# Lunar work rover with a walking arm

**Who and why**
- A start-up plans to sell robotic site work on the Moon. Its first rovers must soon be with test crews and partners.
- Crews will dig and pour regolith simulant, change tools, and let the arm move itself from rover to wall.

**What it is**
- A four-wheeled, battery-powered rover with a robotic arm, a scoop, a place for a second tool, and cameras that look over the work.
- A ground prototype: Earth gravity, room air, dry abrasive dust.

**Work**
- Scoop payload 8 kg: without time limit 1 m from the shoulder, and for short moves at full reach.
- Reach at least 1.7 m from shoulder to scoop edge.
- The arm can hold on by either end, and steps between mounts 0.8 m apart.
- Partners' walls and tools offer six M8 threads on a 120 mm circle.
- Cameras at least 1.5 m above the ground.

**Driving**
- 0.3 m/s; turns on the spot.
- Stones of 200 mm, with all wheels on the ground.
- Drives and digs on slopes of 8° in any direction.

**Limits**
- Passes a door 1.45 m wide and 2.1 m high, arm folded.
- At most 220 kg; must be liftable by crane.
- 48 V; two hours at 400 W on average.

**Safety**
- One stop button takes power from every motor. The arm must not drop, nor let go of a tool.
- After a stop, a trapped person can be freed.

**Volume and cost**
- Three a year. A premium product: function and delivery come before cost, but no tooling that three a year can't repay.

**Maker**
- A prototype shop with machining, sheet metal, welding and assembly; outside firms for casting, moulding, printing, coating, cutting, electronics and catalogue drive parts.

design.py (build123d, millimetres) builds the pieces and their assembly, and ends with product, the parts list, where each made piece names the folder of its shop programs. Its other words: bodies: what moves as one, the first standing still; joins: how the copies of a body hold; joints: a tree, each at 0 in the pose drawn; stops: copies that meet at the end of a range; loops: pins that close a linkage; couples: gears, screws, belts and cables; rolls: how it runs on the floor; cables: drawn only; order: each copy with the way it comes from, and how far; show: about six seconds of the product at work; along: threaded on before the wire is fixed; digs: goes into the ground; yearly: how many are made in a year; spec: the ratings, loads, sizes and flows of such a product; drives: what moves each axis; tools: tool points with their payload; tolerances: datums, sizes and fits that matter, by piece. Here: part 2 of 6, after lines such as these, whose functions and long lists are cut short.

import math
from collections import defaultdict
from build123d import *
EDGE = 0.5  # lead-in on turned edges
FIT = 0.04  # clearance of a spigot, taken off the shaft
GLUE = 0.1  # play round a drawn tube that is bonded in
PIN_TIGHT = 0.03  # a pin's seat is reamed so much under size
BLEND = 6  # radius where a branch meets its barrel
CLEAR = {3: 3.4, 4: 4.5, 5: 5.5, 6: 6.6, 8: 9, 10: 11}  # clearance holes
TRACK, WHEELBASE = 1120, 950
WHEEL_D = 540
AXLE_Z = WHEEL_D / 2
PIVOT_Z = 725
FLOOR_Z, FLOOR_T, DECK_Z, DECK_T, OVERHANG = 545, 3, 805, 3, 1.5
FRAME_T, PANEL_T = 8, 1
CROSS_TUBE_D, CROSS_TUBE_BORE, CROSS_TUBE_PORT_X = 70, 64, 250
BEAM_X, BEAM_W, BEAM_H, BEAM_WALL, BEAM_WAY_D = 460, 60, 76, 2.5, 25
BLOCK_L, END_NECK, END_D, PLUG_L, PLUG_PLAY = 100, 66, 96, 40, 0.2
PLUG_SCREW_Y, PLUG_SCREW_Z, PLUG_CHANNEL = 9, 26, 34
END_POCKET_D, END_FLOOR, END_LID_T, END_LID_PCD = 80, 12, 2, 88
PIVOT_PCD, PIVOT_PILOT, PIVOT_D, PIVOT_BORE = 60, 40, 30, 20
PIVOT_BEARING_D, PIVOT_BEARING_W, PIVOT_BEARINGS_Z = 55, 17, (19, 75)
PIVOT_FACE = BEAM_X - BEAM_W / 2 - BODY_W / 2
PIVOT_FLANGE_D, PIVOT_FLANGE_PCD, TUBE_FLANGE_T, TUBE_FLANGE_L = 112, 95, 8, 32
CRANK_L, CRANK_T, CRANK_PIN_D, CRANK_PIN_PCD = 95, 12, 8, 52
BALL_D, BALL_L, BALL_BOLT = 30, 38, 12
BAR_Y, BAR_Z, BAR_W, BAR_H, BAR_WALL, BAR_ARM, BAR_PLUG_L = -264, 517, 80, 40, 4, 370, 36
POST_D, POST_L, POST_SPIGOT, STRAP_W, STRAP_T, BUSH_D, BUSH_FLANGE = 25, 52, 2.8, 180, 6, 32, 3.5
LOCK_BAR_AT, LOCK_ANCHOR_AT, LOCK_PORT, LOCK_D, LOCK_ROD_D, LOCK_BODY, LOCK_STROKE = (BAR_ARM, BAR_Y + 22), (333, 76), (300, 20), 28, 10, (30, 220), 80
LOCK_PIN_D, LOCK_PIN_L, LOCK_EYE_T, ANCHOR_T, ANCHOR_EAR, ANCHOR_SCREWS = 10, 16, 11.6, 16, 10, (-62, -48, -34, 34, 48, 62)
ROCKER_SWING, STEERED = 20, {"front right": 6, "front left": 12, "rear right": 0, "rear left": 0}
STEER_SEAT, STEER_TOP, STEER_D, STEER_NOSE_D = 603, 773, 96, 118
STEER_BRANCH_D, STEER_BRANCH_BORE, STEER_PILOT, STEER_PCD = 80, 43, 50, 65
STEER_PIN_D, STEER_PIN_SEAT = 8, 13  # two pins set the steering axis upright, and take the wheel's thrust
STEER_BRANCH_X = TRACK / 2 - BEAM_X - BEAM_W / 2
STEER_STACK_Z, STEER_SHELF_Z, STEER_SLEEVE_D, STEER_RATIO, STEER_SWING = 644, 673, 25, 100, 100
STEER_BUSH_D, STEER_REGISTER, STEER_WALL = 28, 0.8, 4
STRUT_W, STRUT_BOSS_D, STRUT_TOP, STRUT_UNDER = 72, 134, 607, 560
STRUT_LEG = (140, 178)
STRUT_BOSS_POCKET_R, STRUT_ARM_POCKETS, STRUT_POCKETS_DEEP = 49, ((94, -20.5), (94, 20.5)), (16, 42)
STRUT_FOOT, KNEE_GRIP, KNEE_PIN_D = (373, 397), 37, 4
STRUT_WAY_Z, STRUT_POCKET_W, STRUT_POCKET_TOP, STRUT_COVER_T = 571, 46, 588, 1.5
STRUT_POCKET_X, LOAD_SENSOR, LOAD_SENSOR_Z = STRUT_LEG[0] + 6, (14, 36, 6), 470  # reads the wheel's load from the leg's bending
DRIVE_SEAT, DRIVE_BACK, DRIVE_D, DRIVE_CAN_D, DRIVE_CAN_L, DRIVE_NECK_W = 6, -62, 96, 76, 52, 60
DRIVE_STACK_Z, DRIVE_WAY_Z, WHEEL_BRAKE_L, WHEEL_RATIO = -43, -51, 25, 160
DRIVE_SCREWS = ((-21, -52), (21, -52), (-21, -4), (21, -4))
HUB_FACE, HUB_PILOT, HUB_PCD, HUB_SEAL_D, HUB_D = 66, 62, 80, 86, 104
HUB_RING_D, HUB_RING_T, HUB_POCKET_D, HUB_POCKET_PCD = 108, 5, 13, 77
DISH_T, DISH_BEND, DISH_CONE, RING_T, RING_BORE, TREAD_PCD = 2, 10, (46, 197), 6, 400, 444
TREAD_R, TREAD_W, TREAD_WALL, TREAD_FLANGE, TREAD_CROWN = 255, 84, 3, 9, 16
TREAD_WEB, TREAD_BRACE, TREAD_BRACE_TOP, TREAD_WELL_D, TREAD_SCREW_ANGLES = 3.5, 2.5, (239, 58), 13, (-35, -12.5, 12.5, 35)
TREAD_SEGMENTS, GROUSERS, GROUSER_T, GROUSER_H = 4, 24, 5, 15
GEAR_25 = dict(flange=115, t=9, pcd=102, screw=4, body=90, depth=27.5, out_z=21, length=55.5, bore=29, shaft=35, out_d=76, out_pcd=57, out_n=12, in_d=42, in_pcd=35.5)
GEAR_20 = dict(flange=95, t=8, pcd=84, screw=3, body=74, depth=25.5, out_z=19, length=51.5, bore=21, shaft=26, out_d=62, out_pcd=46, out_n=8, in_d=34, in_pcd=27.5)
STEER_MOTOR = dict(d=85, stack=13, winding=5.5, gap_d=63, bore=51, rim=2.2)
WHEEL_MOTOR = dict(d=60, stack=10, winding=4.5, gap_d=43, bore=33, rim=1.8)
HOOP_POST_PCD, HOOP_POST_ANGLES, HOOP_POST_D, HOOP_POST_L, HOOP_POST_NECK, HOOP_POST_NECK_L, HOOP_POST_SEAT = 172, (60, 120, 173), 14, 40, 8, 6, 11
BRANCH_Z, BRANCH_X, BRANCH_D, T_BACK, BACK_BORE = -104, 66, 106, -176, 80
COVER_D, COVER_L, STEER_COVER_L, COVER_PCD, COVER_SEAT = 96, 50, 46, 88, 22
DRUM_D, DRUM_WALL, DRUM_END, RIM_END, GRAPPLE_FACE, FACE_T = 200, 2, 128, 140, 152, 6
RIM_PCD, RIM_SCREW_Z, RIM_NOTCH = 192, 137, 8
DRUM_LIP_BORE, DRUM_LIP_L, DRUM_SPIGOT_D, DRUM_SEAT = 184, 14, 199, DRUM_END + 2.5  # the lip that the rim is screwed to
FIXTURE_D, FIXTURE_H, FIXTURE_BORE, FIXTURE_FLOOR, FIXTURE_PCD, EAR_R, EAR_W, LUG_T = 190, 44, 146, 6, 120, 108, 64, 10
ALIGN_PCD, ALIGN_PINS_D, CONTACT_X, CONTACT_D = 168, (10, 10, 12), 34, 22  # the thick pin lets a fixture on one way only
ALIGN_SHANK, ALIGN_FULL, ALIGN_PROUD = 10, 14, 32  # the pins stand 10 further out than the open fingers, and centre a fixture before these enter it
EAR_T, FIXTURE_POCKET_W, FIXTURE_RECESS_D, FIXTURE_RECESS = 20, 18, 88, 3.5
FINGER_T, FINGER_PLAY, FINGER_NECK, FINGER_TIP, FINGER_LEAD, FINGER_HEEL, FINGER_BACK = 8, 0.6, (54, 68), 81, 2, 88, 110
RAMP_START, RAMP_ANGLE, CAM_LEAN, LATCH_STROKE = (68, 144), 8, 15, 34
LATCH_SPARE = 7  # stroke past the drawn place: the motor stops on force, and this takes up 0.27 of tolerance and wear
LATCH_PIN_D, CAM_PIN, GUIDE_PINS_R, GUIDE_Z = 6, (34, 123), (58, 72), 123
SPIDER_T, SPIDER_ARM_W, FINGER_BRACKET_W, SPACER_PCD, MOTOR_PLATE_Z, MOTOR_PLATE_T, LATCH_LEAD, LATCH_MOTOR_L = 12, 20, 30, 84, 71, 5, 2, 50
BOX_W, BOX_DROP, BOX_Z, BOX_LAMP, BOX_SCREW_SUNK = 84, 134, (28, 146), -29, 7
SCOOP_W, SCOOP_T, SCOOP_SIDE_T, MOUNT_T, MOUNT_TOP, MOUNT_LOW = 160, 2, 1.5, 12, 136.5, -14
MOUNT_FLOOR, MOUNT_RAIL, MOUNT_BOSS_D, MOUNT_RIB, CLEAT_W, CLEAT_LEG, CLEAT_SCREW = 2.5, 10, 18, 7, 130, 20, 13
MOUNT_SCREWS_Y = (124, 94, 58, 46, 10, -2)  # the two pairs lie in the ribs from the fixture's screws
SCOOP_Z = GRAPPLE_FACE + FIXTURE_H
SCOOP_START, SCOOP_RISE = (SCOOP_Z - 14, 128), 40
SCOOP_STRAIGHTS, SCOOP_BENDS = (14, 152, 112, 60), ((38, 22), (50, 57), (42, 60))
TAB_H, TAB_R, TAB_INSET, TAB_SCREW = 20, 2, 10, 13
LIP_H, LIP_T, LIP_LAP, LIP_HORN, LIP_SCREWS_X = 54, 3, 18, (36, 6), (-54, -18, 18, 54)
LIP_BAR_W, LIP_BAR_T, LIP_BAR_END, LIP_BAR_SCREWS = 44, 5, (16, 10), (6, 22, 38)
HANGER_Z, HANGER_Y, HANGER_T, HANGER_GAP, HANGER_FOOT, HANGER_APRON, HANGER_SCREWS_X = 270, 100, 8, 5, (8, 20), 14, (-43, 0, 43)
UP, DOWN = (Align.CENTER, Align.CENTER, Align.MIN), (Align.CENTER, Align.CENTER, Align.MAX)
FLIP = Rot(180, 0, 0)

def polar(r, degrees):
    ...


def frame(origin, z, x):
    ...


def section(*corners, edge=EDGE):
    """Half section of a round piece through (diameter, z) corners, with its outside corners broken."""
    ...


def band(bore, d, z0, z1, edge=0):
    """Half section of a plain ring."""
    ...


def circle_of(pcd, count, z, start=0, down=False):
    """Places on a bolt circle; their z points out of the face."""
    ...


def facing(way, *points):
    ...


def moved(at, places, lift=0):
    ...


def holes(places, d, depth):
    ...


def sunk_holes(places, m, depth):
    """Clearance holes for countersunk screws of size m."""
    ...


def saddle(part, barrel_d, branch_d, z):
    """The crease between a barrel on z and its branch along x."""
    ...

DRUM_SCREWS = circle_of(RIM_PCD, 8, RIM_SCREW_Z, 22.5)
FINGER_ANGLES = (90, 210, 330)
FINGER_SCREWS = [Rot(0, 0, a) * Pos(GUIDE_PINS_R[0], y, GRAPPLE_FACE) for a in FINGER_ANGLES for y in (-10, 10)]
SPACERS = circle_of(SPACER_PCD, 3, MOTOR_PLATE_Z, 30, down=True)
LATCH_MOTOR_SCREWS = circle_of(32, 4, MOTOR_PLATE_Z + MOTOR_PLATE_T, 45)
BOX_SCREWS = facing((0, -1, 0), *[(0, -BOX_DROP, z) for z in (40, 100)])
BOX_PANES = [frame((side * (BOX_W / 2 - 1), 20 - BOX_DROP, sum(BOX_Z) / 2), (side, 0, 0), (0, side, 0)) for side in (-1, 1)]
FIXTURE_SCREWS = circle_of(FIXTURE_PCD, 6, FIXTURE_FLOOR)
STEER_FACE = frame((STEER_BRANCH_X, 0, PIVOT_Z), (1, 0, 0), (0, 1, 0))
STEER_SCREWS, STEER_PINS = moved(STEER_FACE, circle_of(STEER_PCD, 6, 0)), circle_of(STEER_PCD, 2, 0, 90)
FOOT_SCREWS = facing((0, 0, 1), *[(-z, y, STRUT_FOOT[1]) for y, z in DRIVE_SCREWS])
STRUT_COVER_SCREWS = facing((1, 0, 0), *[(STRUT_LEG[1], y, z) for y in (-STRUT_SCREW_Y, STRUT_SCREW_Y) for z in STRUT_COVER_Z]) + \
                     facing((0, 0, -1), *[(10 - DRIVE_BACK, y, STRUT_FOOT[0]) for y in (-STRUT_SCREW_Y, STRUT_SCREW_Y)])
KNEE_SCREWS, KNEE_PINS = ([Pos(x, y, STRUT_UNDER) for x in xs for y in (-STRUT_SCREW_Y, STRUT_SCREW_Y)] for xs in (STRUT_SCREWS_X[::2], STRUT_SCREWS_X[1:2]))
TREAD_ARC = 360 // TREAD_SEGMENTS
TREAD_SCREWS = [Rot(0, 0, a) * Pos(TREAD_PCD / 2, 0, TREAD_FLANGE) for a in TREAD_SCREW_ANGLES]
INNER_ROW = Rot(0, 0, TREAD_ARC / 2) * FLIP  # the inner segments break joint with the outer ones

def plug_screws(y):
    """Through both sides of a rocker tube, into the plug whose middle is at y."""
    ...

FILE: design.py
def ramp(r):
    """Height of the cone on the face's back, which the fingers climb."""
    return RAMP_START[1] - (r - RAMP_START[0]) * math.tan(math.radians(RAMP_ANGLE))


# In the plane of radius and axis: the way in which a finger opens, and that of its cam slot, from the shut end.
FINGER_WAY, CAM_WAY = Vector(polar(1, 180 - RAMP_ANGLE)), Vector(polar(1, 270 + CAM_LEAN))
FINGER_TRAVEL, FINGER_SPARE = (stroke * math.sin(math.radians(CAM_LEAN)) / math.cos(math.radians(CAM_LEAN + RAMP_ANGLE)) for stroke in (LATCH_STROKE, LATCH_SPARE))
GUIDE_PINS = [Vector(r, GUIDE_Z + ramp(r) - ramp(GUIDE_PINS_R[0])) for r in GUIDE_PINS_R]


def make_grapple_face():
    bore, back = 182, GRAPPLE_FACE - FACE_T
    slot_start, slot_end = FINGER_NECK[0] - FINGER_TRAVEL, FINGER_NECK[1] + FINGER_SPARE + 1
    with BuildPart() as face:
        revolve(section((0, GRAPPLE_FACE), (FIXTURE_D, GRAPPLE_FACE), (FIXTURE_D, RIM_END), (DRUM_D + 2, RIM_END), (DRUM_D + 2, DRUM_END), (DRUM_SPIGOT_D, DRUM_END),
                        (DRUM_SPIGOT_D, DRUM_SEAT), (bore, DRUM_SEAT), (bore, ramp(bore / 2)), (2 * RAMP_START[0], RAMP_START[1]), (2 * RAMP_START[0], back), (0, back)), Axis.Z)
        with BuildSketch(Plane.XY.offset(RIM_SCREW_Z)):
            with Locations(*[Pos(0, 0, -RIM_SCREW_Z) * p * Pos(RIM_NOTCH / 2, 0) for p in DRUM_SCREWS]):
                SlotCenterToCenter(RIM_NOTCH, RIM_NOTCH)
        extrude(amount=GRAPPLE_FACE - RIM_SCREW_Z, mode=Mode.SUBTRACT)
        with BuildSketch(Plane.XY.offset(GRAPPLE_FACE)):
            with PolarLocations((slot_start + slot_end) / 2, 3, FINGER_ANGLES[0]):
                SlotCenterToCenter(slot_end - slot_start, FINGER_T + FINGER_PLAY)
        extrude(amount=-12, mode=Mode.SUBTRACT)
        holes([Pos(CONTACT_X, 0, GRAPPLE_FACE)], CONTACT_D, FACE_T)
        for place, d in zip(circle_of(ALIGN_PCD, 3, GRAPPLE_FACE, 30), ALIGN_PINS_D):
            holes([place], d, 12)
        holes(circle_of(SPACER_PCD, 3, GRAPPLE_FACE, 30), 5, FACE_T)
        sunk_holes(FINGER_SCREWS, 4, FACE_T)
        holes(DRUM_SCREWS, CLEAR[4], RIM_SCREW_Z - DRUM_SEAT)
    return face.part


def make_latch_finger():
    """A C-shaped wedge: pushed outward, it draws the fixture's lug onto the face from 3 away and locks itself, so that spider and screw carry none of the arm's load.
    Its shoulder shuts the face's slot from behind."""
    (inner, outer), (r, z), hook, leg = FINGER_NECK, CAM_PIN, GRAPPLE_FACE + LUG_T, 6.5
    shut, opened, shoulder = Vector(CAM_PIN), Vector(CAM_PIN) - FINGER_WAY * FINGER_TRAVEL - Vector(0, LATCH_STROKE), RAMP_START[1]
    with BuildPart() as finger:
        with BuildSketch() as outline:
            Polygon((r + 2, shoulder), (r - 9, z + 13), (r - 9, z - 4), opened + Vector(-leg, -8), opened + Vector(leg, -8), (opened.X + leg, FINGER_BACK), (FINGER_HEEL, FINGER_BACK),
                    (FINGER_HEEL, ramp(FINGER_HEEL)), (outer, ramp(outer)), (outer, hook), (FINGER_TIP - FINGER_LEAD, hook), (FINGER_TIP, hook + FINGER_LEAD), (FINGER_TIP, hook + 6),
                    (outer + 3, hook + 11), (inner, hook + 11), (inner, shoulder), align=None)
            for corner in ((opened.X + leg, FINGER_BACK), (outer, ramp(outer)), (outer, hook), (inner, shoulder)):
                fillet(outline.vertices().sort_by_distance(corner)[0], 2.6)
            fillet(outline.vertices().sort_by_distance((FINGER_HEEL, ramp(FINGER_HEEL)))[0], 0.8)
            for start, end in ((shut - CAM_WAY * (LATCH_SPARE + 1), opened + CAM_WAY),
                               (GUIDE_PINS[0] + FINGER_WAY * (FINGER_SPARE + 0.5), GUIDE_PINS[1] - FINGER_WAY * (FINGER_TRAVEL + 0.5))):
                SlotCenterPoint((start + end) / 2, end, LATCH_PIN_D + 0.3, mode=Mode.SUBTRACT)
        extrude(amount=FINGER_T)
    return finger.part


def make_finger_bracket():
    """A fork behind the face; its two pins guide a finger along the cone."""
    inner, outer, top, bottom = GUIDE_PINS_R[0] - 5, GUIDE_PINS_R[1] + 6, GRAPPLE_FACE - FACE_T, FINGER_BACK - 6
    with BuildPart() as bracket:
        with Locations(((inner + outer) / 2, 0, top)):
            Box(outer - inner, FINGER_BRACKET_W, top - bottom, align=DOWN)
            Box(outer, FINGER_T + FINGER_PLAY, top - FINGER_BACK + 1.5, align=DOWN, mode=Mode.SUBTRACT)
        with Locations((RAMP_START[0] - 3, 0, top)):  # clears the cone
            Box(outer, FINGER_BRACKET_W, 5, align=(Align.MIN, Align.CENTER, Align.MAX), mode=Mode.SUBTRACT)
        holes(facing((0, 1, 0), *[(pin.X, FINGER_BRACKET_W / 2, pin.Y) for pin in GUIDE_PINS]), LATCH_PIN_D - PIN_TIGHT, FINGER_BRACKET_W)
        holes([Pos(GUIDE_PINS_R[0], y, top) for y in (-10, 10)], 4, 14)
    return bracket.part


def make_latch_spider():
    r, z = CAM_PIN
    with BuildPart() as spider:
        with BuildSketch(Plane.XY.offset(z - SPIDER_T / 2)) as star:
            Circle(24)
            with PolarLocations((r + 8) / 2, 3, FINGER_ANGLES[0]):
                Rectangle(r + 8, SPIDER_ARM_W)
            with PolarLocations(SPACER_PCD / 4, 3, 30):
                SlotCenterToCenter(SPACER_PCD / 2, 18)
            fillet([v for v in star.vertices() if math.hypot(v.X, v.Y) < 25], 3.2)
            with PolarLocations(r + 5, 3, FINGER_ANGLES[0]):
                SlotOverall(40, FINGER_T + FINGER_PLAY, mode=Mode.SUBTRACT)
            with PolarLocations(SPACER_PCD / 2, 3, 30):
                Circle(5.1, mode=Mode.SUBTRACT)
            Circle(9, mode=Mode.SUBTRACT)
        extrude(amount=SPIDER_T)
        holes([Rot(0, 0, a) * Pos(r, SPIDER_ARM_W / 2, z) * Rot(-90, 0, 0) for a in FINGER_ANGLES], LATCH_PIN_D - PIN_TIGHT, SPIDER_ARM_W)
    return spider.part


def make_latch_motor_plate():
    with BuildPart() as plate:
        with BuildSketch(Plane.XY.offset(MOTOR_PLATE_Z)):
            Circle(26)
            with PolarLocations(SPACER_PCD / 4, 3, 30):
                SlotCenterToCenter(SPACER_PCD / 2, 20)
            Circle(8, mode=Mode.SUBTRACT)
        extrude(amount=MOTOR_PLATE_T)
        holes(SPACERS, CLEAR[5], MOTOR_PLATE_T)
        sunk_holes(LATCH_MOTOR_SCREWS, 3, MOTOR_PLATE_T)
    return plate.part


def make_camera_box():
    z0, z1 = BOX_Z
    with BuildPart() as box:
        with BuildSketch(Plane.XY.offset(z0)):
            with Locations((0, -BOX_DROP)):
                RectangleRounded(BOX_W, 60, 4, align=(Align.CENTER, Align.MIN))
        extrude(amount=z1 - z0)
        with BuildSketch(Plane.XY.offset(z0 + 3)):
            with Locations((0, 3 - BOX_DROP)):
                Rectangle(BOX_W - 8, 60, align=(Align.CENTER, Align.MIN))
        extrude(amount=z1 - z0 - 6, mode=Mode.SUBTRACT)
        with Locations(*BOX_SCREWS):
            Cylinder(5, BOX_DROP - DRUM_D / 2 + 1, align=DOWN)
        revolve(section((0, 0), (DRUM_D, 0), (DRUM_D, DRUM_END - 0.5), (DRUM_D + 3, DRUM_END - 0.5), (DRUM_D + 3, z1), (0, z1), edge=0), Axis.Z, mode=Mode.SUBTRACT)
        holes(BOX_SCREWS, 6.2, BOX_SCREW_SUNK)
        holes(BOX_SCREWS, CLEAR[3], BOX_DROP - DRUM_D / 2 + 1)
        holes([Pos(0, 17 - BOX_DROP, z1)], 18, 3)  # the camera's eye
        with BuildSketch(*[Plane(pane) for pane in BOX_PANES]):
            RectangleRounded(30, 96, 2)
        extrude(amount=1, mode=Mode.SUBTRACT)
        holes([pane * Pos(0, BOX_LAMP) for pane in BOX_PANES], 16, 3)
    return box.part


def make_box_window():
    with BuildPart() as window:
        with BuildSketch():
            RectangleRounded(29.4, 95.4, 2)
            with Locations((0, BOX_LAMP)):
                Circle(8, mode=Mode.SUBTRACT)
        extrude(amount=1)
    return window.part


def make_fixture():
    """The three-lobed coupling; its back lies on z = 0, and the fingers hook under the lugs behind its ears."""
    with BuildPart() as fixture:
        Cylinder(FIXTURE_D / 2, FIXTURE_H, align=UP)
        with BuildSketch(Plane.XY.offset(FIXTURE_H)) as lobes:
            Circle(FIXTURE_D / 2)
            with PolarLocations(EAR_R - 20, 3, FINGER_ANGLES[0]):
                RectangleRounded(40, EAR_W, 5)
            fillet([v for v in lobes.vertices() if abs(math.hypot(v.X, v.Y) - FIXTURE_D / 2) < 0.01 and abs(v.Y) > 1], 6.5)
        extrude(amount=-EAR_T)
        with Locations((0, 0, FIXTURE_FLOOR)):
            Cylinder(FIXTURE_BORE / 2, FIXTURE_H, align=UP, mode=Mode.SUBTRACT)
            Box(30, 30, 1, align=UP)  # the vision target
        with BuildSketch():  # windows from behind leave the lugs; the flat face that the fixture is screwed to covers them
            for a in FINGER_ANGLES:
                SlotArc(Edge.make_circle(FIXTURE_BORE / 2 + 6, start_angle=a - 10, end_angle=a + 10), 18)
        extrude(amount=FIXTURE_H - LUG_T, mode=Mode.SUBTRACT)
        for spans, depth in ((((-47, -26), (26, 47)), FIXTURE_H - 11), (((47, 73),), FIXTURE_H - ALIGN_PROUD - 4)):
            with BuildSketch():  # pockets from behind save weight
                for a in FINGER_ANGLES:
                    for start, end in spans:
                        SlotArc(Edge.make_circle(ALIGN_PCD / 2, start_angle=a + start, end_angle=a + end), FIXTURE_POCKET_W)
            extrude(amount=depth, mode=Mode.SUBTRACT)
        with BuildSketch() as recess:  # and so does one in the floor, round the contacts' seat
            Circle(FIXTURE_RECESS_D / 2)
            with Locations((-CONTACT_X, 0)):
                Circle(CONTACT_D / 2 + 4, mode=Mode.SUBTRACT)
            fillet(recess.vertices().filter_by(lambda v: v.X < 0 and abs(v.Y) > 1), 6.5)
        extrude(amount=FIXTURE_RECESS, mode=Mode.SUBTRACT)
        with BuildSketch(Plane.XY.offset(FIXTURE_H)):  # the rim is relieved between lobes and pin seats, all but a wall that keeps dust from the latch
            with Locations(*[Rot(0, 0, a + turn) * Pos(FIXTURE_BORE / 2 + 2.5, 0) for a in FINGER_ANGLES for turn in (-41, 41)]):
                RectangleRounded(40, 18, 4.5, align=(Align.MIN, Align.CENTER))
        extrude(amount=-8, mode=Mode.SUBTRACT)
        for place, d in zip(circle_of(ALIGN_PCD, 3, FIXTURE_H, 30), ALIGN_PINS_D):
            holes([place], seat := d + 0.1, ALIGN_PROUD + 1)
            with Locations(place):
                Cone(seat / 2, 9, 9 - seat / 2, align=DOWN, mode=Mode.SUBTRACT)
        sunk_holes(FIXTURE_SCREWS, 8, FIXTURE_FLOOR)
        holes([Pos(-CONTACT_X, 0, FIXTURE_FLOOR)], CONTACT_D, FIXTURE_FLOOR)
    return fixture.part


def scoop_path():
    """The straights of the scoop's back, outside: start (z, y), heading and length."""
    point, heading, straights = Vector(SCOOP_START), SCOOP_RISE, []
    for length, (turn, radius) in zip(SCOOP_STRAIGHTS, SCOOP_BENDS + ((0, 0),)):
        straights.append((point, heading, length))
        point = point + Vector(polar(length, heading)) + Vector(polar(radius, heading - 90)) + Vector(polar(radius, heading - turn + 90))
        heading -= turn
    return straights


def scoop_line(inset):
    """The back's line, inset from its outside."""
    ends = [(p + (n := Vector(polar(inset, h - 90))), p + n + Vector(polar(length, h)), Vector(polar(1, h))) for p, h, length in scoop_path()]
    return [Edge.make_line(a, b) for a, b, _ in ends] + [Edge.make_tangent_arc(b, way, a) for (_, b, way), (a, _, _) in zip(ends, ends[1:])]


SCOOP_PLANE = Plane(origin=(0, 0, 0), x_dir=(0, 0, 1), z_dir=(-1, 0, 0))  # its x runs along the tool's axis
*SCOOP_TABS, SCOOP_END = [Pos(p) * Rot(0, 0, h) for p, h, _ in scoop_path()[1:]]
TAB_SCREWS = [(tab * Pos(x, -TAB_SCREW)).position for tab, length in zip(SCOOP_TABS, SCOOP_STRAIGHTS[1:]) for x in (TAB_INSET + 9, length - TAB_INSET - 9)]
MOUNT_SCREWS = [Vector(SCOOP_Z + MOUNT_T / 2, y) for y in MOUNT_SCREWS_Y]
SCOOP_MOUTH = (SCOOP_END * Pos(SCOOP_STRAIGHTS[-1], 0)).position
LIP_SCREWS = [Pos(x, SCOOP_MOUTH.Y + LIP_LAP / 2, SCOOP_MOUTH.X) for x in LIP_SCREWS_X]
LIP_BAR = Pos(0, SCOOP_MOUTH.Y, SCOOP_MOUTH.X - SCOOP_T)
BAR_END_SCREWS = [SCOOP_MOUTH + Vector(-SCOOP_T - LIP_BAR_END[1] / 2, y) for y in LIP_BAR_SCREWS]
# The cleat lies in the corner of the mount's inner face and the back's long straight.
CLEAT_RISE, LONG_STRAIGHT = scoop_path()[1][1], (SCOOP_TABS[0] * Pos(0, -SCOOP_T)).position
CLEAT_CORNER = Vector(SCOOP_Z + MOUNT_T, LONG_STRAIGHT.Y + (SCOOP_Z + MOUNT_T - LONG_STRAIGHT.X) * math.tan(math.radians(CLEAT_RISE)))
CLEAT_FOOT_SCREWS = [Pos(x, CLEAT_CORNER.Y - CLEAT_SCREW, CLEAT_CORNER.X) for x in LIP_SCREWS_X]
CLEAT_BACK_SCREWS = [Pos(x, CLEAT_CORNER.Y, CLEAT_CORNER.X) * Rot(-90 - CLEAT_RISE, 0, 0) * Pos(0, -CLEAT_SCREW, SCOOP_T) for x in LIP_SCREWS_X]
HANGER = frame((SCOOP_W / 2 + SCOOP_SIDE_T, HANGER_Y, HANGER_Z), (1, 0, 0), (0, 0, -1))
HANGER_SCREWS = [Pos(x, sum(HANGER_FOOT) / 2) * FLIP for x in HANGER_SCREWS_X]


def side_screws(side, points, lift=0):
    return facing((side, 0, 0), *[(side * (SCOOP_W / 2 + lift), p.Y, p.X) for p in points])


def make_scoop_back():
    half, bend = SCOOP_W / 2, TAB_R + SCOOP_T
    with BuildPart() as back:
        with BuildSketch(SCOOP_PLANE):
            with BuildLine():
                add(scoop_line(0) + scoop_line(SCOOP_T))
                Line(scoop_line(0)[0] @ 0, scoop_line(SCOOP_T)[0] @ 0)
                Line(scoop_line(0)[3] @ 1, scoop_line(SCOOP_T)[3] @ 1)
            make_face()
        extrude(amount=half, both=True)
        for tab, length in zip(SCOOP_TABS, SCOOP_STRAIGHTS[1:]):
            across = Plane(SCOOP_PLANE.location * tab * Pos(length / 2, 0) * Rot(0, 90, 0))
            with BuildSketch(across):  # reliefs
                with Locations((-half, 0), (half, 0)):
                    Rectangle(2 * bend + 2, 3 * SCOOP_T)
            extrude(amount=length / 2 - TAB_INSET + SCOOP_T, both=True, mode=Mode.SUBTRACT)
            with BuildSketch(across):  # the tabs that the sides are screwed to
                RectangleRounded(SCOOP_W, 4 * TAB_H, bend, align=(Align.CENTER, Align.MAX))
                with Locations((0, -SCOOP_T)):
                    RectangleRounded(SCOOP_W - 2 * SCOOP_T, 4 * TAB_H, TAB_R, align=(Align.CENTER, Align.MAX), mode=Mode.SUBTRACT)
                Rectangle(2 * SCOOP_W, 2 * TAB_H, mode=Mode.INTERSECT)
            extrude(amount=length / 2 - TAB_INSET, both=True)
        holes(side_screws(-1, TAB_SCREWS) + side_screws(1, TAB_SCREWS), CLEAR[3], SCOOP_T)
        holes(LIP_SCREWS + CLEAT_BACK_SCREWS, CLEAR[4], SCOOP_T)
    return back.part


def make_scoop_side(hanger=False):
    with BuildPart() as side:
        with BuildSketch():
            with BuildLine():
                add(scoop_line(0))
                heel = Polyline(SCOOP_START, (SCOOP_Z - 28, 98), (SCOOP_Z, 52), (SCOOP_Z, -10), (SCOOP_Z + 80, 10))
                arch = ThreePointArc(heel @ 1, (SCOOP_Z + 205, 3), SCOOP_MOUTH - Vector(14, 0))
                Line(arch @ 1, SCOOP_MOUTH)
            make_face()
            hanger_screws = [(HANGER_Z - p.position.X, HANGER_Y + p.position.Y) for p in HANGER_SCREWS if hanger]
            for points, m in ((TAB_SCREWS, 3), (MOUNT_SCREWS + BAR_END_SCREWS, 5), (hanger_screws, 4))[:2 + hanger]:
                with Locations(*points):
                    Circle(CLEAR[m] / 2, mode=Mode.SUBTRACT)
        extrude(amount=SCOOP_SIDE_T)
    return side.part


def make_hanger_side():
    return make_scoop_side(hanger=True)


def make_scoop_mount():
    """Its back is flat, and shuts the fixture's windows. Its inner face is relieved, all but bosses, ribs and the rails that the bucket is screwed to."""
    bolts, inner = circle_of(FIXTURE_PCD, 6, MOUNT_T), SCOOP_W / 2 - MOUNT_RAIL
    rib_x, rib_y = polar(FIXTURE_PCD / 2, 60)
    with BuildPart() as mount:
        with BuildSketch() as outline:
            Circle(FIXTURE_D / 2)
            with Locations((0, MOUNT_LOW)):
                Rectangle(2 * FIXTURE_D, FIXTURE_D, align=(Align.CENTER, Align.MIN), mode=Mode.SUBTRACT)
                Rectangle(SCOOP_W, MOUNT_TOP - MOUNT_LOW, align=(Align.CENTER, Align.MIN))
            fillet([v for v in outline.vertices() if abs(abs(v.X) - SCOOP_W / 2) < 0.01 and v.Y < 0], 3.2)
        extrude(amount=MOUNT_T)
        with BuildSketch(Plane.XY.offset(MOUNT_T)) as relief:
            with Locations((0, CLEAT_CORNER.Y - CLEAT_LEG)):
                Rectangle(2 * inner, 2 * FIXTURE_D, align=(Align.CENTER, Align.MAX))
            with Locations((0, MOUNT_LOW)):
                Rectangle(2 * FIXTURE_D, FIXTURE_D, align=(Align.CENTER, Align.MAX))
            with PolarLocations(FIXTURE_PCD / 2, 6):
                Circle(MOUNT_BOSS_D / 2, mode=Mode.SUBTRACT)
            for s in (-1, 1):
                for x, y in ((FIXTURE_PCD / 2, sum(MOUNT_SCREWS_Y[-2:]) / 2), (rib_x, rib_y)):
                    SlotCenterPoint((s * inner, y), (s * x, y), MOUNT_BOSS_D + 4, mode=Mode.SUBTRACT)
                SlotCenterPoint((s * rib_x, MOUNT_TOP), (s * rib_x, rib_y), MOUNT_RIB, mode=Mode.SUBTRACT)
            offset(amount=-4.2)
            offset(amount=4.2)  # leaves the cutter's radius in every corner
        extrude(amount=MOUNT_FLOOR - MOUNT_T, mode=Mode.SUBTRACT)
        holes(bolts, 8, MOUNT_T)
        holes(moved(Pos(0, 0, -SCOOP_Z), side_screws(-1, MOUNT_SCREWS) + side_screws(1, MOUNT_SCREWS)), 5, MOUNT_RAIL + 4)
        holes(moved(Pos(0, 0, -SCOOP_Z), CLEAT_FOOT_SCREWS), 4, MOUNT_T)
    return mount.part


def make_scoop_cleat():
    """Ties the back to the mount, and shuts the slit between them"""
    t, corner, along = SCOOP_T, CLEAT_CORNER, Vector(polar(1, CLEAT_RISE))
    inward = Vector(along.Y, -along.X)
    inner = corner + inward * t + along * (t - t * inward.X) / along.X
    with BuildPart() as cleat:
        with BuildSketch(SCOOP_PLANE) as angle:
            Polygon(corner, corner + Vector(0, -CLEAT_LEG), corner + Vector(t, -CLEAT_LEG), inner, corner + along * CLEAT_LEG + inward * t, corner + along * CLEAT_LEG, align=None)
            fillet(angle.vertices().sort_by_distance(inner)[0], TAB_R)
            fillet(angle.vertices().sort_by_distance(corner)[0], TAB_R + t)
        extrude(amount=CLEAT_W / 2, both=True)
        holes(moved(Pos(), CLEAT_FOOT_SCREWS, t) + moved(Pos(), CLEAT_BACK_SCREWS, -t), CLEAR[4], t)
    return cleat.part


def make_lip_bar():
    """Backs the lip, and takes its prying to the side plates"""
    end, deep = LIP_BAR_END
    with BuildPart() as bar:
        Box(SCOOP_W, LIP_BAR_W, deep, align=(Align.CENTER, Align.MIN, Align.MAX))
        with Locations((0, 0, -LIP_BAR_T)):
            Box(SCOOP_W - 2 * end, LIP_BAR_W, deep, align=(Align.CENTER, Align.MIN, Align.MAX), mode=Mode.SUBTRACT)
        holes([Pos(x, LIP_LAP / 2) for x in LIP_SCREWS_X], 4, LIP_BAR_T)
        holes(moved(LIP_BAR.inverse(), side_screws(-1, BAR_END_SCREWS) + side_screws(1, BAR_END_SCREWS)), 5, end - 2)
    return bar.part


def make_scoop_hanger():
    """Its apron drops behind the heads of two holder posts, and its flared notches find their necks"""
    (low, high), span, neck = HANGER_FOOT, polar(HOOP_POST_PCD / 2, HOOP_POST_ANGLES[0])[0], HOOP_POST_NECK + 0.3
    with BuildPart() as hanger:
        with BuildSketch():
            with Locations((0, -HANGER_APRON)):
                RectangleRounded(2 * span + 32, high + HANGER_APRON, 3, align=(Align.CENTER, Align.MIN))
            for x in (-span, span):
                SlotCenterPoint((x, -HANGER_APRON), (x, 0), neck, mode=Mode.SUBTRACT)
                Polygon((x - 11, -HANGER_APRON), (x + 11, -HANGER_APRON), (x, 2), align=None, mode=Mode.SUBTRACT)
        extrude(amount=HANGER_T)
        with Locations((0, low, 0)):
            Box(4 * span, 2 * HANGER_APRON, HANGER_GAP, align=(Align.CENTER, Align.MAX, Align.MIN), mode=Mode.SUBTRACT)
        holes(HANGER_SCREWS, 4, HANGER_T)
    return hanger.part


def make_scoop_lip():
    """Its two horns run up the back's corners, where the soil wears most."""
    half, rise, (root, tip) = SCOOP_W / 2, SCOOP_STRAIGHTS[-1] - LIP_LAP, LIP_HORN
    with BuildPart() as lip:
        with BuildSketch(Plane.YZ):
            Polygon((0, 0), (0, LIP_T), (9 - LIP_H, LIP_T), (-LIP_H, 0), align=None)
        extrude(amount=half, both=True)
        with BuildSketch():
            Polygon((half - root, 0), (half, 0), (half, rise), (half - tip, rise), align=None)
            mirror(about=Plane.YZ)
        extrude(amount=LIP_T, dir=(0, 0, 1))
        holes([Pos(x, -LIP_LAP / 2, LIP_T) for x in LIP_SCREWS_X], CLEAR[4], LIP_T)
    return lip.part


# ================================================================ steering, strut, wheel drive
STEER_OUT = STEER_SEAT - GEAR_25["out_z"]
STEER_OUT_SCREWS = circle_of(GEAR_25["out_pcd"], GEAR_25["out_n"], STRUT_UNDER + 8, down=True)[1:]  # the cable runs where the twelfth would be
STEER_NOSE_SCREWS = circle_of(GEAR_25["pcd"], 6, STEER_SEAT, 30, down=True)
ENCODER_SCREWS = circle_of(58, 2, STEER_SHELF_Z + 2, 90)
WHEEL_BRAKE_SCREWS = circle_of(52, 3, DRIVE_BACK - 3, 30, down=True)
HUB_SEAT = DRIVE_SEAT + GEAR_20["out_z"]
WHEEL_MID = (RING_T + DISH_T) / 2
OUTER_TREADS = [Rot(0, 0, a - 180 / GROUSERS) * Pos(0, 0, WHEEL_MID) for a in range(0, 360, TREAD_ARC)]
INNER_TREADS = [Rot(0, 0, a - 180 / GROUSERS) * INNER_ROW * Pos(0, 0, WHEEL_MID) for a in range(0, 360, TREAD_ARC)]
TREAD_HOLES = [(t * p).position for t in OUTER_TREADS + INNER_TREADS for p in TREAD_SCREWS]

def make_steering_housing():
    branch = STEER_FACE
    gear_end, stack_end, flare, inside = STEER_SEAT + GEAR_25["depth"] + 0.5, STEER_STACK_Z + STEER_MOTOR["stack"], STEER_SEAT + 31, STEER_D - 2 * STEER_WALL
    with BuildPart() as housing:
        revolve(section((0, STEER_SEAT), (STEER_NOSE_D, STEER_SEAT), (STEER_NOSE_D, flare - 11), (STEER_D, flare), (STEER_D, STEER_TOP), (0, STEER_TOP), edge=0), Axis.Z)
        fillet(housing.edges().filter_by(GeomType.CIRCLE).filter_by_position(Axis.Z, flare - 1, flare + 1), BLEND)
        with Locations(branch):
            Cylinder(STEER_BRANCH_D / 2, STEER_BRANCH_X, align=DOWN)
        fillet(saddle(housing, STEER_D, STEER_BRANCH_D, PIVOT_Z), BLEND)
        with Locations(branch):
            Cylinder((STEER_PILOT - FIT) / 2, 4, align=UP)
        chamfer(housing.faces().sort_by(Axis.X)[-1].edges(), EDGE)
        holes([branch * Pos(0, 0, 4)], STEER_BRANCH_BORE, STEER_BRANCH_X - 26)
        revolve(section((0, STEER_SEAT), (GEAR_25["body"] + 1, STEER_SEAT), (GEAR_25["body"], STEER_SEAT + EDGE), (GEAR_25["body"], gear_end), (STEER_MOTOR["d"] + FIT, gear_end),
                        (STEER_MOTOR["d"] + FIT, stack_end), (82, stack_end), (82, STEER_SHELF_Z - 5), (STEER_BUSH_D, STEER_SHELF_Z - 5), (STEER_BUSH_D, STEER_SHELF_Z),
                        (inside, STEER_SHELF_Z), (inside, STEER_TOP - 15), (BACK_BORE, STEER_TOP - 15), (BACK_BORE, STEER_TOP), (0, STEER_TOP), edge=0), Axis.Z, mode=Mode.SUBTRACT)
        holes(STEER_NOSE_SCREWS, 4, 15)
        holes(STEER_NOSE_SCREWS, 3.3, flare + 2 - STEER_SEAT)  # their core holes come out on the nose's shoulder
        holes(moved(Pos(), ENCODER_SCREWS, -2), 3, 5)
        holes([Pos(32, 0, STEER_SHELF_Z)], 9.5, 5)  # way for the motor's leads
        holes(STEER_SCREWS, 6, 18)
        holes(moved(STEER_FACE, STEER_PINS), STEER_PIN_D - PIN_TIGHT, STEER_PIN_SEAT + 1)
        holes(circle_of(COVER_PCD, 4, STEER_TOP, 45), 3, 12)
    return housing.part


def make_steering_rotor_hub():
    seat, rotor = STEER_OUT - 1 + GEAR_25["length"], STEER_STACK_Z - 2
    top, outside = rotor + STEER_MOTOR["stack"] + 4, STEER_MOTOR["bore"] - FIT
    with BuildPart() as hub:
        revolve(section((GEAR_25["in_d"] + FIT, seat - 2), (55, seat - 2), (55, rotor), (outside, rotor), (outside, top), (43, top), (43, seat + 4),
                        (GEAR_25["bore"], seat + 4), (GEAR_25["bore"], seat), (GEAR_25["in_d"] + FIT, seat)), Axis.Z)
        holes(circle_of(GEAR_25["in_pcd"], 3, seat + 4), CLEAR[3], 4)
    return hub.part


def make_steering_sleeve():
    """Turns with the strut: lines the reducer's bore for the wheel's cable, and carries the encoder's ring; a bush guides it just under the ring."""
    with BuildPart() as sleeve:
        revolve(band(STEER_SLEEVE_D - 4, STEER_SLEEVE_D, STEER_OUT - 7, STEER_SHELF_Z + 13), Axis.Z)
    return sleeve.part


def strut_pocket():
    """The cable's way down the back of head and leg."""
    with BuildSketch(Plane.YZ.offset(STRUT_LEG[1])) as pocket:
        with Locations((0, STRUT_FOOT[0] + 8)):
            RectangleRounded(STRUT_POCKET_W, STRUT_POCKET_TOP - STRUT_FOOT[0] - 8, 8.5, align=(Align.CENTER, Align.MIN))
    extrude(pocket.sketch, STRUT_POCKET_X - STRUT_LEG[1], mode=Mode.SUBTRACT)


def make_strut_head():
    inner, outer = STRUT_LEG
    with BuildPart() as head:
        with BuildSketch(Plane.XY.offset(STRUT_UNDER)) as boss:
            Circle(STRUT_BOSS_D / 2)
            Rectangle(outer, STRUT_W, align=(Align.MIN, Align.CENTER))
            fillet(boss.vertices().filter_by_position(Axis.X, 1, inner).filter_by(lambda v: abs(v.Y) > 1), 9)
        extrude(amount=STRUT_TOP - STRUT_UNDER)
        holes([Pos(0, 0, STRUT_TOP)], STEER_NOSE_D + 2, STRUT_TOP - STEER_OUT)  # labyrinth round the housing's nose
        revolve(band(GEAR_25["out_d"] + FIT, GEAR_25["out_d"] + 6, STEER_OUT, STEER_OUT + STEER_REGISTER), Axis.Z)  # centres it on the reducer's output
        holes([Pos(0, 0, STEER_OUT)], GEAR_25["shaft"] + 3, 2)
        holes([Pos(0, 0, STEER_OUT - 2)], STEER_SLEEVE_D + GLUE, 5)
        holes([Pos(0, 0, STEER_OUT - 7)], STEER_SLEEVE_D - 4, STEER_OUT - STRUT_WAY_Z + 1)
        with BuildSketch(Plane.XY.offset(STRUT_UNDER)):  # pockets in its underside save weight
            SlotArc(Edge.make_circle(STRUT_BOSS_POCKET_R, start_angle=62, end_angle=298), 25)
        extrude(amount=STRUT_POCKETS_DEEP[0], mode=Mode.SUBTRACT)
        with BuildSketch(Plane.XY.offset(STRUT_UNDER)):
            with Locations(*STRUT_ARM_POCKETS):
                RectangleRounded(50, 21, 8.5)
        extrude(amount=STRUT_POCKETS_DEEP[1], mode=Mode.SUBTRACT)
        strut_pocket()
        holes(facing((1, 0, 0), (inner + 6, 0, STRUT_WAY_Z)), 14, inner + 6)
        holes(moved(Pos(), STEER_OUT_SCREWS, 8), 8.5, 8)
        holes(STEER_OUT_SCREWS, CLEAR[4], STEER_OUT - STRUT_UNDER - 8)
        holes(moved(Pos(), KNEE_SCREWS, STRUT_TOP - STRUT_UNDER), 9.5, STRUT_TOP - STRUT_UNDER - KNEE_GRIP)
        holes(moved(Pos(), KNEE_SCREWS, KNEE_GRIP), CLEAR[5], KNEE_GRIP)
        holes([pin * FLIP for pin in KNEE_PINS], KNEE_PIN_D + 0.05, 9)
    return head.part


def make_strut_leg():
    (inner, outer), (sole, instep) = STRUT_LEG, STRUT_FOOT
    with BuildPart() as leg:
        with BuildSketch(Plane.XZ) as side:
            Polygon((inner - 16, STRUT_UNDER), (inner - 16, STRUT_UNDER - 3), (inner, STRUT_UNDER - 3), (inner, instep), (-DRIVE_SEAT, instep), (-DRIVE_SEAT, sole), (outer, sole),
                    (outer, STRUT_UNDER), align=None)
            fillet(side.vertices().filter_by_position(Axis.X, inner - 1, inner + 1), 15)
            fillet(side.vertices().sort_by_distance((outer, sole))[0], 2)  # clears the cover's bend
        extrude(amount=STRUT_W / 2, both=True)
        strut_pocket()
        with BuildSketch(Plane.XY.offset(sole)):  # the cable's channel under the foot
            with Locations((68, 0)):
                RectangleRounded(outer - 76, STRUT_POCKET_W, 8.5, align=(Align.MIN, Align.CENTER))
            with Locations((50, 0)):
                SlotOverall(90, 24)
        extrude(amount=instep - sole - 6, mode=Mode.SUBTRACT)
        holes(FOOT_SCREWS, CLEAR[6], instep - sole)
        holes(KNEE_SCREWS, 5, 17)
        holes(KNEE_PINS, KNEE_PIN_D - PIN_TIGHT, 10)
        holes(STRUT_COVER_SCREWS, 3, 10)
    return leg.part


STRUT_COVER_END, STRUT_COVER_TOP = 0.3 - DRIVE_BACK, STRUT_POCKET_TOP + 4


def make_strut_cover():
    t, outer, sole = STRUT_COVER_T, STRUT_LEG[1], STRUT_FOOT[0]
    with BuildPart() as cover:
        with BuildSketch(Plane.XZ) as side:
            Polygon((outer, STRUT_COVER_TOP), (outer, sole), (STRUT_COVER_END, sole), (STRUT_COVER_END, sole - t), (outer + t, sole - t), (outer + t, STRUT_COVER_TOP), align=None)
            fillet(side.vertices().sort_by_distance((outer, sole))[0], t)
            fillet(side.vertices().sort_by_distance((outer + t, sole - t))[0], 2 * t)
        extrude(amount=STRUT_W / 2, both=True)
        holes(moved(Pos(), STRUT_COVER_SCREWS, t), CLEAR[3], t)
    return cover.part


def make_drive_housing():
    top, step, gear_end = STRUT_FOOT[0] - AXLE_Z, DRIVE_SEAT - 30, DRIVE_SEAT - GEAR_20["depth"] - 0.5
    with BuildPart() as housing:
        for d, z0, z1 in ((DRIVE_D, step, DRIVE_SEAT), (DRIVE_CAN_D, DRIVE_BACK, step)):
            with BuildSketch(Plane.XY.offset(z0)) as outline:
                Circle(d / 2)
                Rectangle(DRIVE_NECK_W, top, align=(Align.CENTER, Align.MIN))
                fillet(outline.vertices().filter_by_position(Axis.Y, 1, top - 1), 9)
            extrude(amount=z1 - z0)
        revolve(section((0, DRIVE_SEAT), (GEAR_20["body"], DRIVE_SEAT), (GEAR_20["body"], gear_end), (WHEEL_MOTOR["d"] + FIT, gear_end), (WHEEL_MOTOR["d"] + FIT, DRIVE_STACK_Z),
                        (57.5, DRIVE_STACK_Z), (57.5, DRIVE_BACK + 5), (14, DRIVE_BACK + 5), (14, DRIVE_BACK), (0, DRIVE_BACK), edge=0), Axis.Z, mode=Mode.SUBTRACT)
        with BuildSketch(Plane.XZ.offset(-top)):
            with Locations((0, (DRIVE_SEAT + DRIVE_BACK) / 2)):
                RectangleRounded(30, 60, 6.5)
        extrude(amount=50, mode=Mode.SUBTRACT)
        holes(facing((0, 1, 0), (0, top - 50, DRIVE_WAY_Z)), 10.5, top - 50 - 26)  # the cable's way to the motor
        holes([Pos(0, 24.5, DRIVE_BACK + 5)], 7, 5)  # and on to brake and encoder
        holes(facing((0, 1, 0), *[(x, top, z) for x, z in DRIVE_SCREWS]), 6, 16)
        holes(circle_of(GEAR_20["pcd"], 6, DRIVE_SEAT, 30), 3, 12)
        holes(moved(Pos(), WHEEL_BRAKE_SCREWS, -3), 3, 5)
        holes(circle_of(DRIVE_CAN_D - 8, 4, DRIVE_BACK, 45, down=True), 3, 12)
    return housing.part


DRIVE_INPUT = HUB_SEAT + 1 - GEAR_20["length"]


def make_drive_shaft():
    rotor, back, outside = DRIVE_STACK_Z + WHEEL_MOTOR["stack"] + 2, DRIVE_STACK_Z - 3, WHEEL_MOTOR["bore"] - FIT
    end = DRIVE_BACK - WHEEL_BRAKE_L - 8
    with BuildPart() as shaft:
        revolve(section((0, DRIVE_INPUT), (GEAR_20["in_d"] + FIT, DRIVE_INPUT), (GEAR_20["in_d"] + FIT, DRIVE_INPUT + 2), (39, DRIVE_INPUT + 2), (39, rotor), (outside, rotor),
                        (outside, back), (12, back), (12, DRIVE_BACK - 3), (8 - FIT, DRIVE_BACK - 3), (8 - FIT, end), (0, end)), Axis.Z)
        holes(circle_of(GEAR_20["in_pcd"], 3, DRIVE_INPUT), CLEAR[3], DRIVE_INPUT - back)
    return shaft.part


DISH_LINE = ((HUB_PILOT / 2, HUB_FACE), (DISH_CONE[0], HUB_FACE), (DISH_CONE[1], WHEEL_MID - DISH_T), (TREAD_R, WHEEL_MID - DISH_T))
DISH_SLOPE = math.atan2(HUB_FACE - WHEEL_MID + DISH_T, DISH_CONE[1] - DISH_CONE[0])
DISH_SHIFT = DISH_T * math.tan(DISH_SLOPE / 2)  # so much further out its outer face bends


def make_wheel_hub():
    """Its face carries the dish past the bend and onto the cone, which takes side loads without bending."""
    skirt, pilot, knee = DRIVE_SEAT + 2, HUB_PILOT - 0.3, DISH_CONE[0]
    shoulder = HUB_FACE - (HUB_D / 2 - knee) * math.tan(DISH_SLOPE)
    with BuildPart() as hub:
        revolve(section((0, HUB_SEAT + 2), (30, HUB_SEAT + 2), (30, HUB_SEAT), (HUB_SEAL_D, HUB_SEAT), (HUB_SEAL_D, HUB_SEAT - 7), (97, HUB_SEAT - 7), (97, skirt), (HUB_D, skirt),
                        (HUB_D, shoulder), (2 * knee, HUB_FACE), (pilot, HUB_FACE), (pilot, HUB_FACE + 6), (56, HUB_FACE + 6), (56, HUB_SEAT + 7), (0, HUB_SEAT + 7)), Axis.Z)
        fillet(hub.edges().filter_by(GeomType.CIRCLE).filter_by(lambda e: abs(e.radius - knee) < 0.01), DISH_BEND)
        holes(circle_of(GEAR_20["out_pcd"], GEAR_20["out_n"], HUB_SEAT + 7), CLEAR[4], 7)
        holes(circle_of(HUB_PCD, 6, HUB_FACE), 8, 20)
        holes(circle_of(HUB_POCKET_PCD, 6, HUB_FACE, 30), HUB_POCKET_D, 34)  # these save weight
    return hub.part


def make_hub_ring():
    """Clamps the dish's flat and the start of its cone to the hub."""
    bore, seat, knee, rim = HUB_PILOT / 2, HUB_FACE + DISH_T, DISH_CONE[0] + DISH_SHIFT, HUB_RING_D / 2
    top = seat + HUB_RING_T
    with BuildPart() as ring:
        with BuildSketch(Plane.XZ) as half:
            Polygon((bore, seat), (knee, seat), (rim, seat - (rim - knee) * math.tan(DISH_SLOPE)), (rim, top - 4), (rim - 4, top), (bore, top), align=None)
            fillet(half.vertices().sort_by_distance((knee, seat))[0], DISH_BEND + DISH_T)
        revolve(axis=Axis.Z)
        holes(circle_of(HUB_PCD, 6, top), CLEAR[8], HUB_RING_T + 0.1)
    return ring.part


def make_wheel_dish():
    (r0, z0), (r1, _), (r2, z1), (r3, _) = DISH_LINE
    shift = DISH_SHIFT
    with BuildPart() as dish:
        with BuildSketch(Plane.XZ) as half:
            Polygon(*DISH_LINE, (r3, z1 + DISH_T), (r2 + shift, z1 + DISH_T), (r1 + shift, z0 + DISH_T), (r0, z0 + DISH_T), align=None)
            for corner, radius in (((r1, z0), DISH_BEND), ((r1 + shift, z0 + DISH_T), DISH_BEND + DISH_T), ((r2, z1), DISH_BEND + DISH_T), ((r2 + shift, z1 + DISH_T), DISH_BEND)):
                fillet(half.vertices().sort_by_distance(corner)[0], radius)
        revolve(axis=Axis.Z)
        holes(circle_of(HUB_PCD, 6, HUB_FACE + DISH_T), CLEAR[8], DISH_T)
        holes([Pos(p.X, p.Y, WHEEL_MID) for p in TREAD_HOLES], CLEAR[5], DISH_T)
    return dish.part


def make_centre_ring():
    """Each tab takes a screw from either side, and the heels of both rows."""
    tabs, width = len(TREAD_HOLES) // 2, 24
    with BuildPart() as ring:
        with BuildSketch():
            Circle(WHEEL_D / 2 - 2)
            Circle(TREAD_R - 5, mode=Mode.SUBTRACT)
            with PolarLocations((RING_BORE / 2 + TREAD_R + 3) / 2, tabs, 180 / tabs - 180 / GROUSERS):
                RectangleRounded(TREAD_R + 3 - RING_BORE / 2, width, 4)
        extrude(amount=RING_T)
        holes([Pos(p.X, p.Y, RING_T) for p in TREAD_HOLES], 5, RING_T)
    return ring.part


def make_tread_segment():
    """A segment of one row of the crowned rim, with its grousers. Crown, flange and a conical brace make a closed box, which spreads a stone's load over the screws;
    its ends are open for the powder."""
    r, w, wall, edge, heel = TREAD_R, TREAD_W, TREAD_WALL, TREAD_R - TREAD_CROWN, RING_BORE / 2
    foot, start = Vector(heel, TREAD_WEB), Plane(Rot(0, 0, 0.05 - TREAD_ARC / 2) * Plane.XZ.location)
    brace = (Vector(TREAD_BRACE_TOP) - foot).normalized()
    with BuildSketch() as outline:
        with BuildLine():
            crown = TangentArc((r, 0), (edge, w - 6), tangent=(0, 1))
            lip = ThreePointArc(crown @ 1, (edge - 6, w), (edge - 11, w - 5))
            Polyline(lip @ 1, (edge - 11, w - 7), (edge - 1, w - 18), TREAD_BRACE_TOP, foot, (heel, 0), (r, 0))
        make_face()
    with BuildSketch() as hollow:
        with Locations(crown.arc_center):
            Circle(crown.radius - wall)
        corner = foot + Vector(TREAD_BRACE / brace.Y, 0)
        Polygon(corner, (2 * r, TREAD_WEB), corner + brace * r, align=None, mode=Mode.INTERSECT)
        fillet(hollow.vertices().sort_by(Axis.X)[0], 2)
        fillet(hollow.vertices().sort_by(Axis.X)[-1], 4)
        fillet(hollow.vertices().sort_by(Axis.Y)[-1], 3.5)
    with BuildSketch(Plane.XZ) as grouser:
        with BuildLine():
            tip = TangentArc((r + GROUSER_H, 0), (edge + 12, w - 14), tangent=(0, 1))
            Polyline(tip @ 1, (edge + 6, w - 6), (edge - 3, w - 4), (r - 5, 30), (r - 2, 0), tip @ 0)
        make_face()
    with BuildPart() as tread:
        revolve(start * outline.sketch, Axis.Z, TREAD_ARC - 0.1)
        for k in range(GROUSERS // TREAD_SEGMENTS):
            extrude(Rot(0, 0, (k + 0.5) * 360 / GROUSERS - TREAD_ARC / 2) * grouser.sketch, GROUSER_T / 2, both=True)
        with BuildPart(mode=Mode.SUBTRACT):
            revolve(Plane.XZ * hollow.sketch, Axis.Z)
            with Locations(*TREAD_SCREWS):  # a well for each screw
                Cylinder(TREAD_WELL_D / 2 + TREAD_BRACE, 2 * w, mode=Mode.SUBTRACT)
        holes(moved(Pos(), TREAD_SCREWS, w / 2), TREAD_WELL_D, w / 2)
        holes(TREAD_SCREWS, CLEAR[5], TREAD_FLANGE)
    return tread.part


# ================================================================ rockers and differential
PLUG_W, PLUG_H = BEAM_W - 2 * BEAM_WALL - PLUG_PLAY, BEAM_H - 2 * BEAM_WALL - PLUG_PLAY
TUBE_L = WHEELBASE / 2 - END_NECK - BLOCK_L / 2
BEAM_INSIDE, BEAM_OUTSIDE = frame((BEAM_W / 2, 0, 0), (1, 0, 0), (0, 1, 0)), frame((-BEAM_W / 2, 0, 0), (-1, 0, 0), (0, -1, 0))
PIVOT_SCREWS, CRANK_PINS = circle_of(PIVOT_PCD, 4, 0, 45), circle_of(CRANK_PIN_PCD, 2, 0)
CRANK_BALL = Vector(BEAM_X + BEAM_W / 2 + CRANK_T + BALL_L / 2, 0, PIVOT_Z - CRANK_L)
BAR_BALL = Vector(BAR_ARM, BAR_Y, BAR_Z + BAR_H / 2 + BALL_L / 2)
ROD_SPAN, ROD_END_L = (CRANK_BALL - BAR_BALL).length, 34


def plug(y, way):
    """The channel-shaped plug that a rocker tube slides over, from y along way."""
    with Locations((0, y + way * PLUG_L / 2, 0)):
        Box(PLUG_W, PLUG_L, PLUG_H)
    with BuildSketch(Plane.YZ.offset(-14), mode=Mode.PRIVATE) as channel:
        with Locations((y + way * (PLUG_L + 4), 0)):
            RectangleRounded(2 * PLUG_L, PLUG_CHANNEL, 8.5)
    extrude(channel.sketch, BEAM_W, mode=Mode.SUBTRACT)
    holes(moved(Pos(), plug_screws(y + way * PLUG_L / 2), (PLUG_W - BEAM_W) / 2), 5, 13)


def make_rocker_tube():
    with BuildPart() as tube:
        with BuildSketch(Plane.XZ):
            RectangleRounded(BEAM_W, BEAM_H, BEAM_WALL)
            Rectangle(BEAM_W - 2 * BEAM_WALL, BEAM_H - 2 * BEAM_WALL, mode=Mode.SUBTRACT)
        extrude(amount=TUBE_L / 2, both=True)
        holes(plug_screws((TUBE_L - PLUG_L) / 2) + plug_screws((PLUG_L - TUBE_L) / 2), CLEAR[5], BEAM_WALL)
    return tube.part


def make_rocker_block():
    with BuildPart() as block:
        Box(BEAM_W, BLOCK_L, BEAM_H)
        for way in (-1, 1):
            plug(way * BLOCK_L / 2, way)
        holes([BEAM_INSIDE], PIVOT_PILOT, 5)
        holes([BEAM_INSIDE * Pos(0, 0, -5)], 26, BEAM_W - 14)
        holes(facing((0, 1, 0), (0, BLOCK_L / 2 + 5, 0)), BEAM_WAY_D, BLOCK_L + 10)
        holes(moved(BEAM_INSIDE, PIVOT_SCREWS), CLEAR[8], BEAM_W)
        holes(moved(BEAM_OUTSIDE, CRANK_PINS), CRANK_PIN_D - PIN_TIGHT, 14)
    return block.part


def make_rocker_end():
    with BuildPart() as end:
        with BuildSketch(Plane.YZ) as outline:
            Circle(END_D / 2)
            Rectangle(END_NECK, BEAM_H, align=(Align.MAX, Align.CENTER))
            fillet(outline.vertices().filter_by_position(Axis.X, 1 - END_NECK, -1), 12)
        extrude(amount=BEAM_W / 2, both=True)
        plug(-END_NECK, -1)
        holes([BEAM_INSIDE], END_POCKET_D, BEAM_W - END_FLOOR)
        holes([BEAM_OUTSIDE], STEER_PILOT, END_FLOOR)
        holes(facing((0, -1, 0), (0, -END_NECK - 5, 0)), BEAM_WAY_D, END_NECK - 29)
        holes(moved(BEAM_OUTSIDE, circle_of(STEER_PCD, 6, 0)), CLEAR[6], END_FLOOR)
        holes(moved(BEAM_OUTSIDE, STEER_PINS), STEER_PIN_D + 0.05, END_FLOOR)
        holes(moved(BEAM_INSIDE, circle_of(END_LID_PCD, 3, 0)), 3, 10)
    return end.part


def make_rocker_lid():
    with BuildPart() as lid:
        Cylinder(END_D / 2, END_LID_T, align=UP)
        holes(circle_of(END_LID_PCD, 3, END_LID_T), CLEAR[3], END_LID_T)
    return lid.part


PIVOT_THREAD = (PIVOT_BEARINGS_Z[1] + PIVOT_BEARING_W, 104)  # M30 x 1.5, for a KM6 lock nut


def make_pivot_shaft():
    with BuildPart() as shaft:
        revolve(section((PIVOT_BORE, -4), (PIVOT_PILOT - FIT, -4), (PIVOT_PILOT - FIT, 0), (BEAM_H, 0), (BEAM_H, 10), (36, 10), (36, PIVOT_BEARINGS_Z[0]),
                        (PIVOT_D, PIVOT_BEARINGS_Z[0]), (PIVOT_D, PIVOT_THREAD[1]), (PIVOT_BORE, PIVOT_THREAD[1])), Axis.Z)
        holes(moved(Pos(0, 0, 10), PIVOT_SCREWS), 8, 10)
    return shaft.part


def make_pivot_housing():
    nose, spigot, near, far = 12, CROSS_TUBE_BORE - FIT, PIVOT_BEARINGS_Z[0] + PIVOT_BEARING_W, PIVOT_BEARINGS_Z[1]
    tail = CROSS_TUBE_BORE - 1  # clears the cross tube's raw bore
    with BuildPart() as housing:
        revolve(section((PIVOT_BEARING_D, nose), (70, nose), (70, PIVOT_FACE - 10), (PIVOT_FLANGE_D, PIVOT_FACE - 10), (PIVOT_FLANGE_D, PIVOT_FACE), (spigot, PIVOT_FACE),
                        (spigot, PIVOT_FACE + FRAME_T - 2), (tail, PIVOT_FACE + FRAME_T), (tail, PIVOT_FACE + 24),
                        (PIVOT_BEARING_D + FIT, PIVOT_FACE + 24), (PIVOT_BEARING_D + FIT, far), (50, far), (50, near), (PIVOT_BEARING_D, near)), Axis.Z)
        holes(circle_of(PIVOT_FLANGE_PCD, 6, PIVOT_FACE), CLEAR[6], 10)
    return housing.part


def make_crank():
    with BuildPart() as crank:
        with BuildSketch():
            Circle(BEAM_H / 2)
            Polygon((-26, -20), (-15, -CRANK_L), (15, -CRANK_L), (26, -20), align=None)
            with Locations((0, -CRANK_L)):
                Circle(15)
        extrude(amount=CRANK_T)
        holes(moved(Pos(0, 0, CRANK_T), PIVOT_SCREWS), CLEAR[8], CRANK_T)
        holes(moved(Pos(0, 0, CRANK_T), CRANK_PINS), CRANK_PIN_D + 0.05, CRANK_T)
        holes([Pos(0, -CRANK_L, CRANK_T)], BALL_BOLT, CRANK_T)
    return crank.part


ROD_D, ROD_L = 20, round(ROD_SPAN) - 2 * ROD_END_L


def make_differential_rod():
    with BuildPart() as rod:
        Cylinder(ROD_D / 2, ROD_L)
        holes([Pos(0, 0, ROD_L / 2), Pos(0, 0, -ROD_L / 2) * FLIP], 12, 28)
    return rod.part


BAR_L = 2 * BAR_ARM + BAR_PLUG_L


def make_differential_bar():
    with BuildPart() as bar:
        with BuildSketch(Plane.YZ):
            RectangleRounded(BAR_W, BAR_H, BAR_WALL)
            Rectangle(BAR_W - 2 * BAR_WALL, BAR_H - 2 * BAR_WALL, mode=Mode.SUBTRACT)
        extrude(amount=BAR_L / 2, both=True)
        holes([Pos(0, 0, BAR_H / 2)], BUSH_D, BAR_H)
        holes([Pos(x, 0, BAR_H / 2) for x in (-BAR_ARM, BAR_ARM)], BALL_BOLT + 0.5, BAR_WALL)
        holes([Pos(LOCK_BAR_AT[0], LOCK_BAR_AT[1] - BAR_Y, -BAR_H / 2) * FLIP], LOCK_PIN_D + 0.1, BAR_WALL)
    return bar.part


def make_bar_plug():
    """Shuts the bar's end, and takes the screws of rod end and locking strut."""
    height = BAR_H - 2 * BAR_WALL - PLUG_PLAY
    with BuildPart() as block:
        Box(BAR_PLUG_L, BAR_W - 2 * BAR_WALL - PLUG_PLAY, height)
        holes([Pos(0, 0, height / 2)], BALL_BOLT, height)
        holes([Pos(0, LOCK_BAR_AT[1] - BAR_Y, -height / 2) * FLIP], 8, 17)
    return block.part


def make_differential_post():
    shoulder = BAR_Z + BAR_H / 2 + BUSH_FLANGE + 0.2 - FLOOR_Z
    with BuildPart() as post:
        revolve(section((0, POST_SPIGOT), (POST_D, POST_SPIGOT), (POST_D, 0), (40, 0), (40, shoulder), (POST_D - 0.06, shoulder), (POST_D - 0.06, -POST_L), (0, -POST_L)), Axis.Z)
        holes([Pos(0, 0, POST_SPIGOT), Pos(0, 0, -POST_L) * FLIP], 8, 23)
    return post.part


def bar_angle(rocker):
    """How far the differential bar turns when the left rocker turns so far about x."""
    pivot, post = Pos(0, 0, PIVOT_Z), Pos(0, BAR_Y, 0)
    crank = (pivot * Rot(rocker, 0, 0) * pivot.inverse() * Pos(CRANK_BALL)).position
    low, high = -15, 15
    for _ in range(30):
        angle = (low + high) / 2
        short = (crank - (post * Rot(0, 0, angle) * post.inverse() * Pos(BAR_BALL)).position).length < ROD_SPAN
        low, high = (low, angle) if short else (angle, high)
    return angle


BAR_SWING = round(max(bar_angle(ROCKER_SWING), -bar_angle(-ROCKER_SWING)), 1)
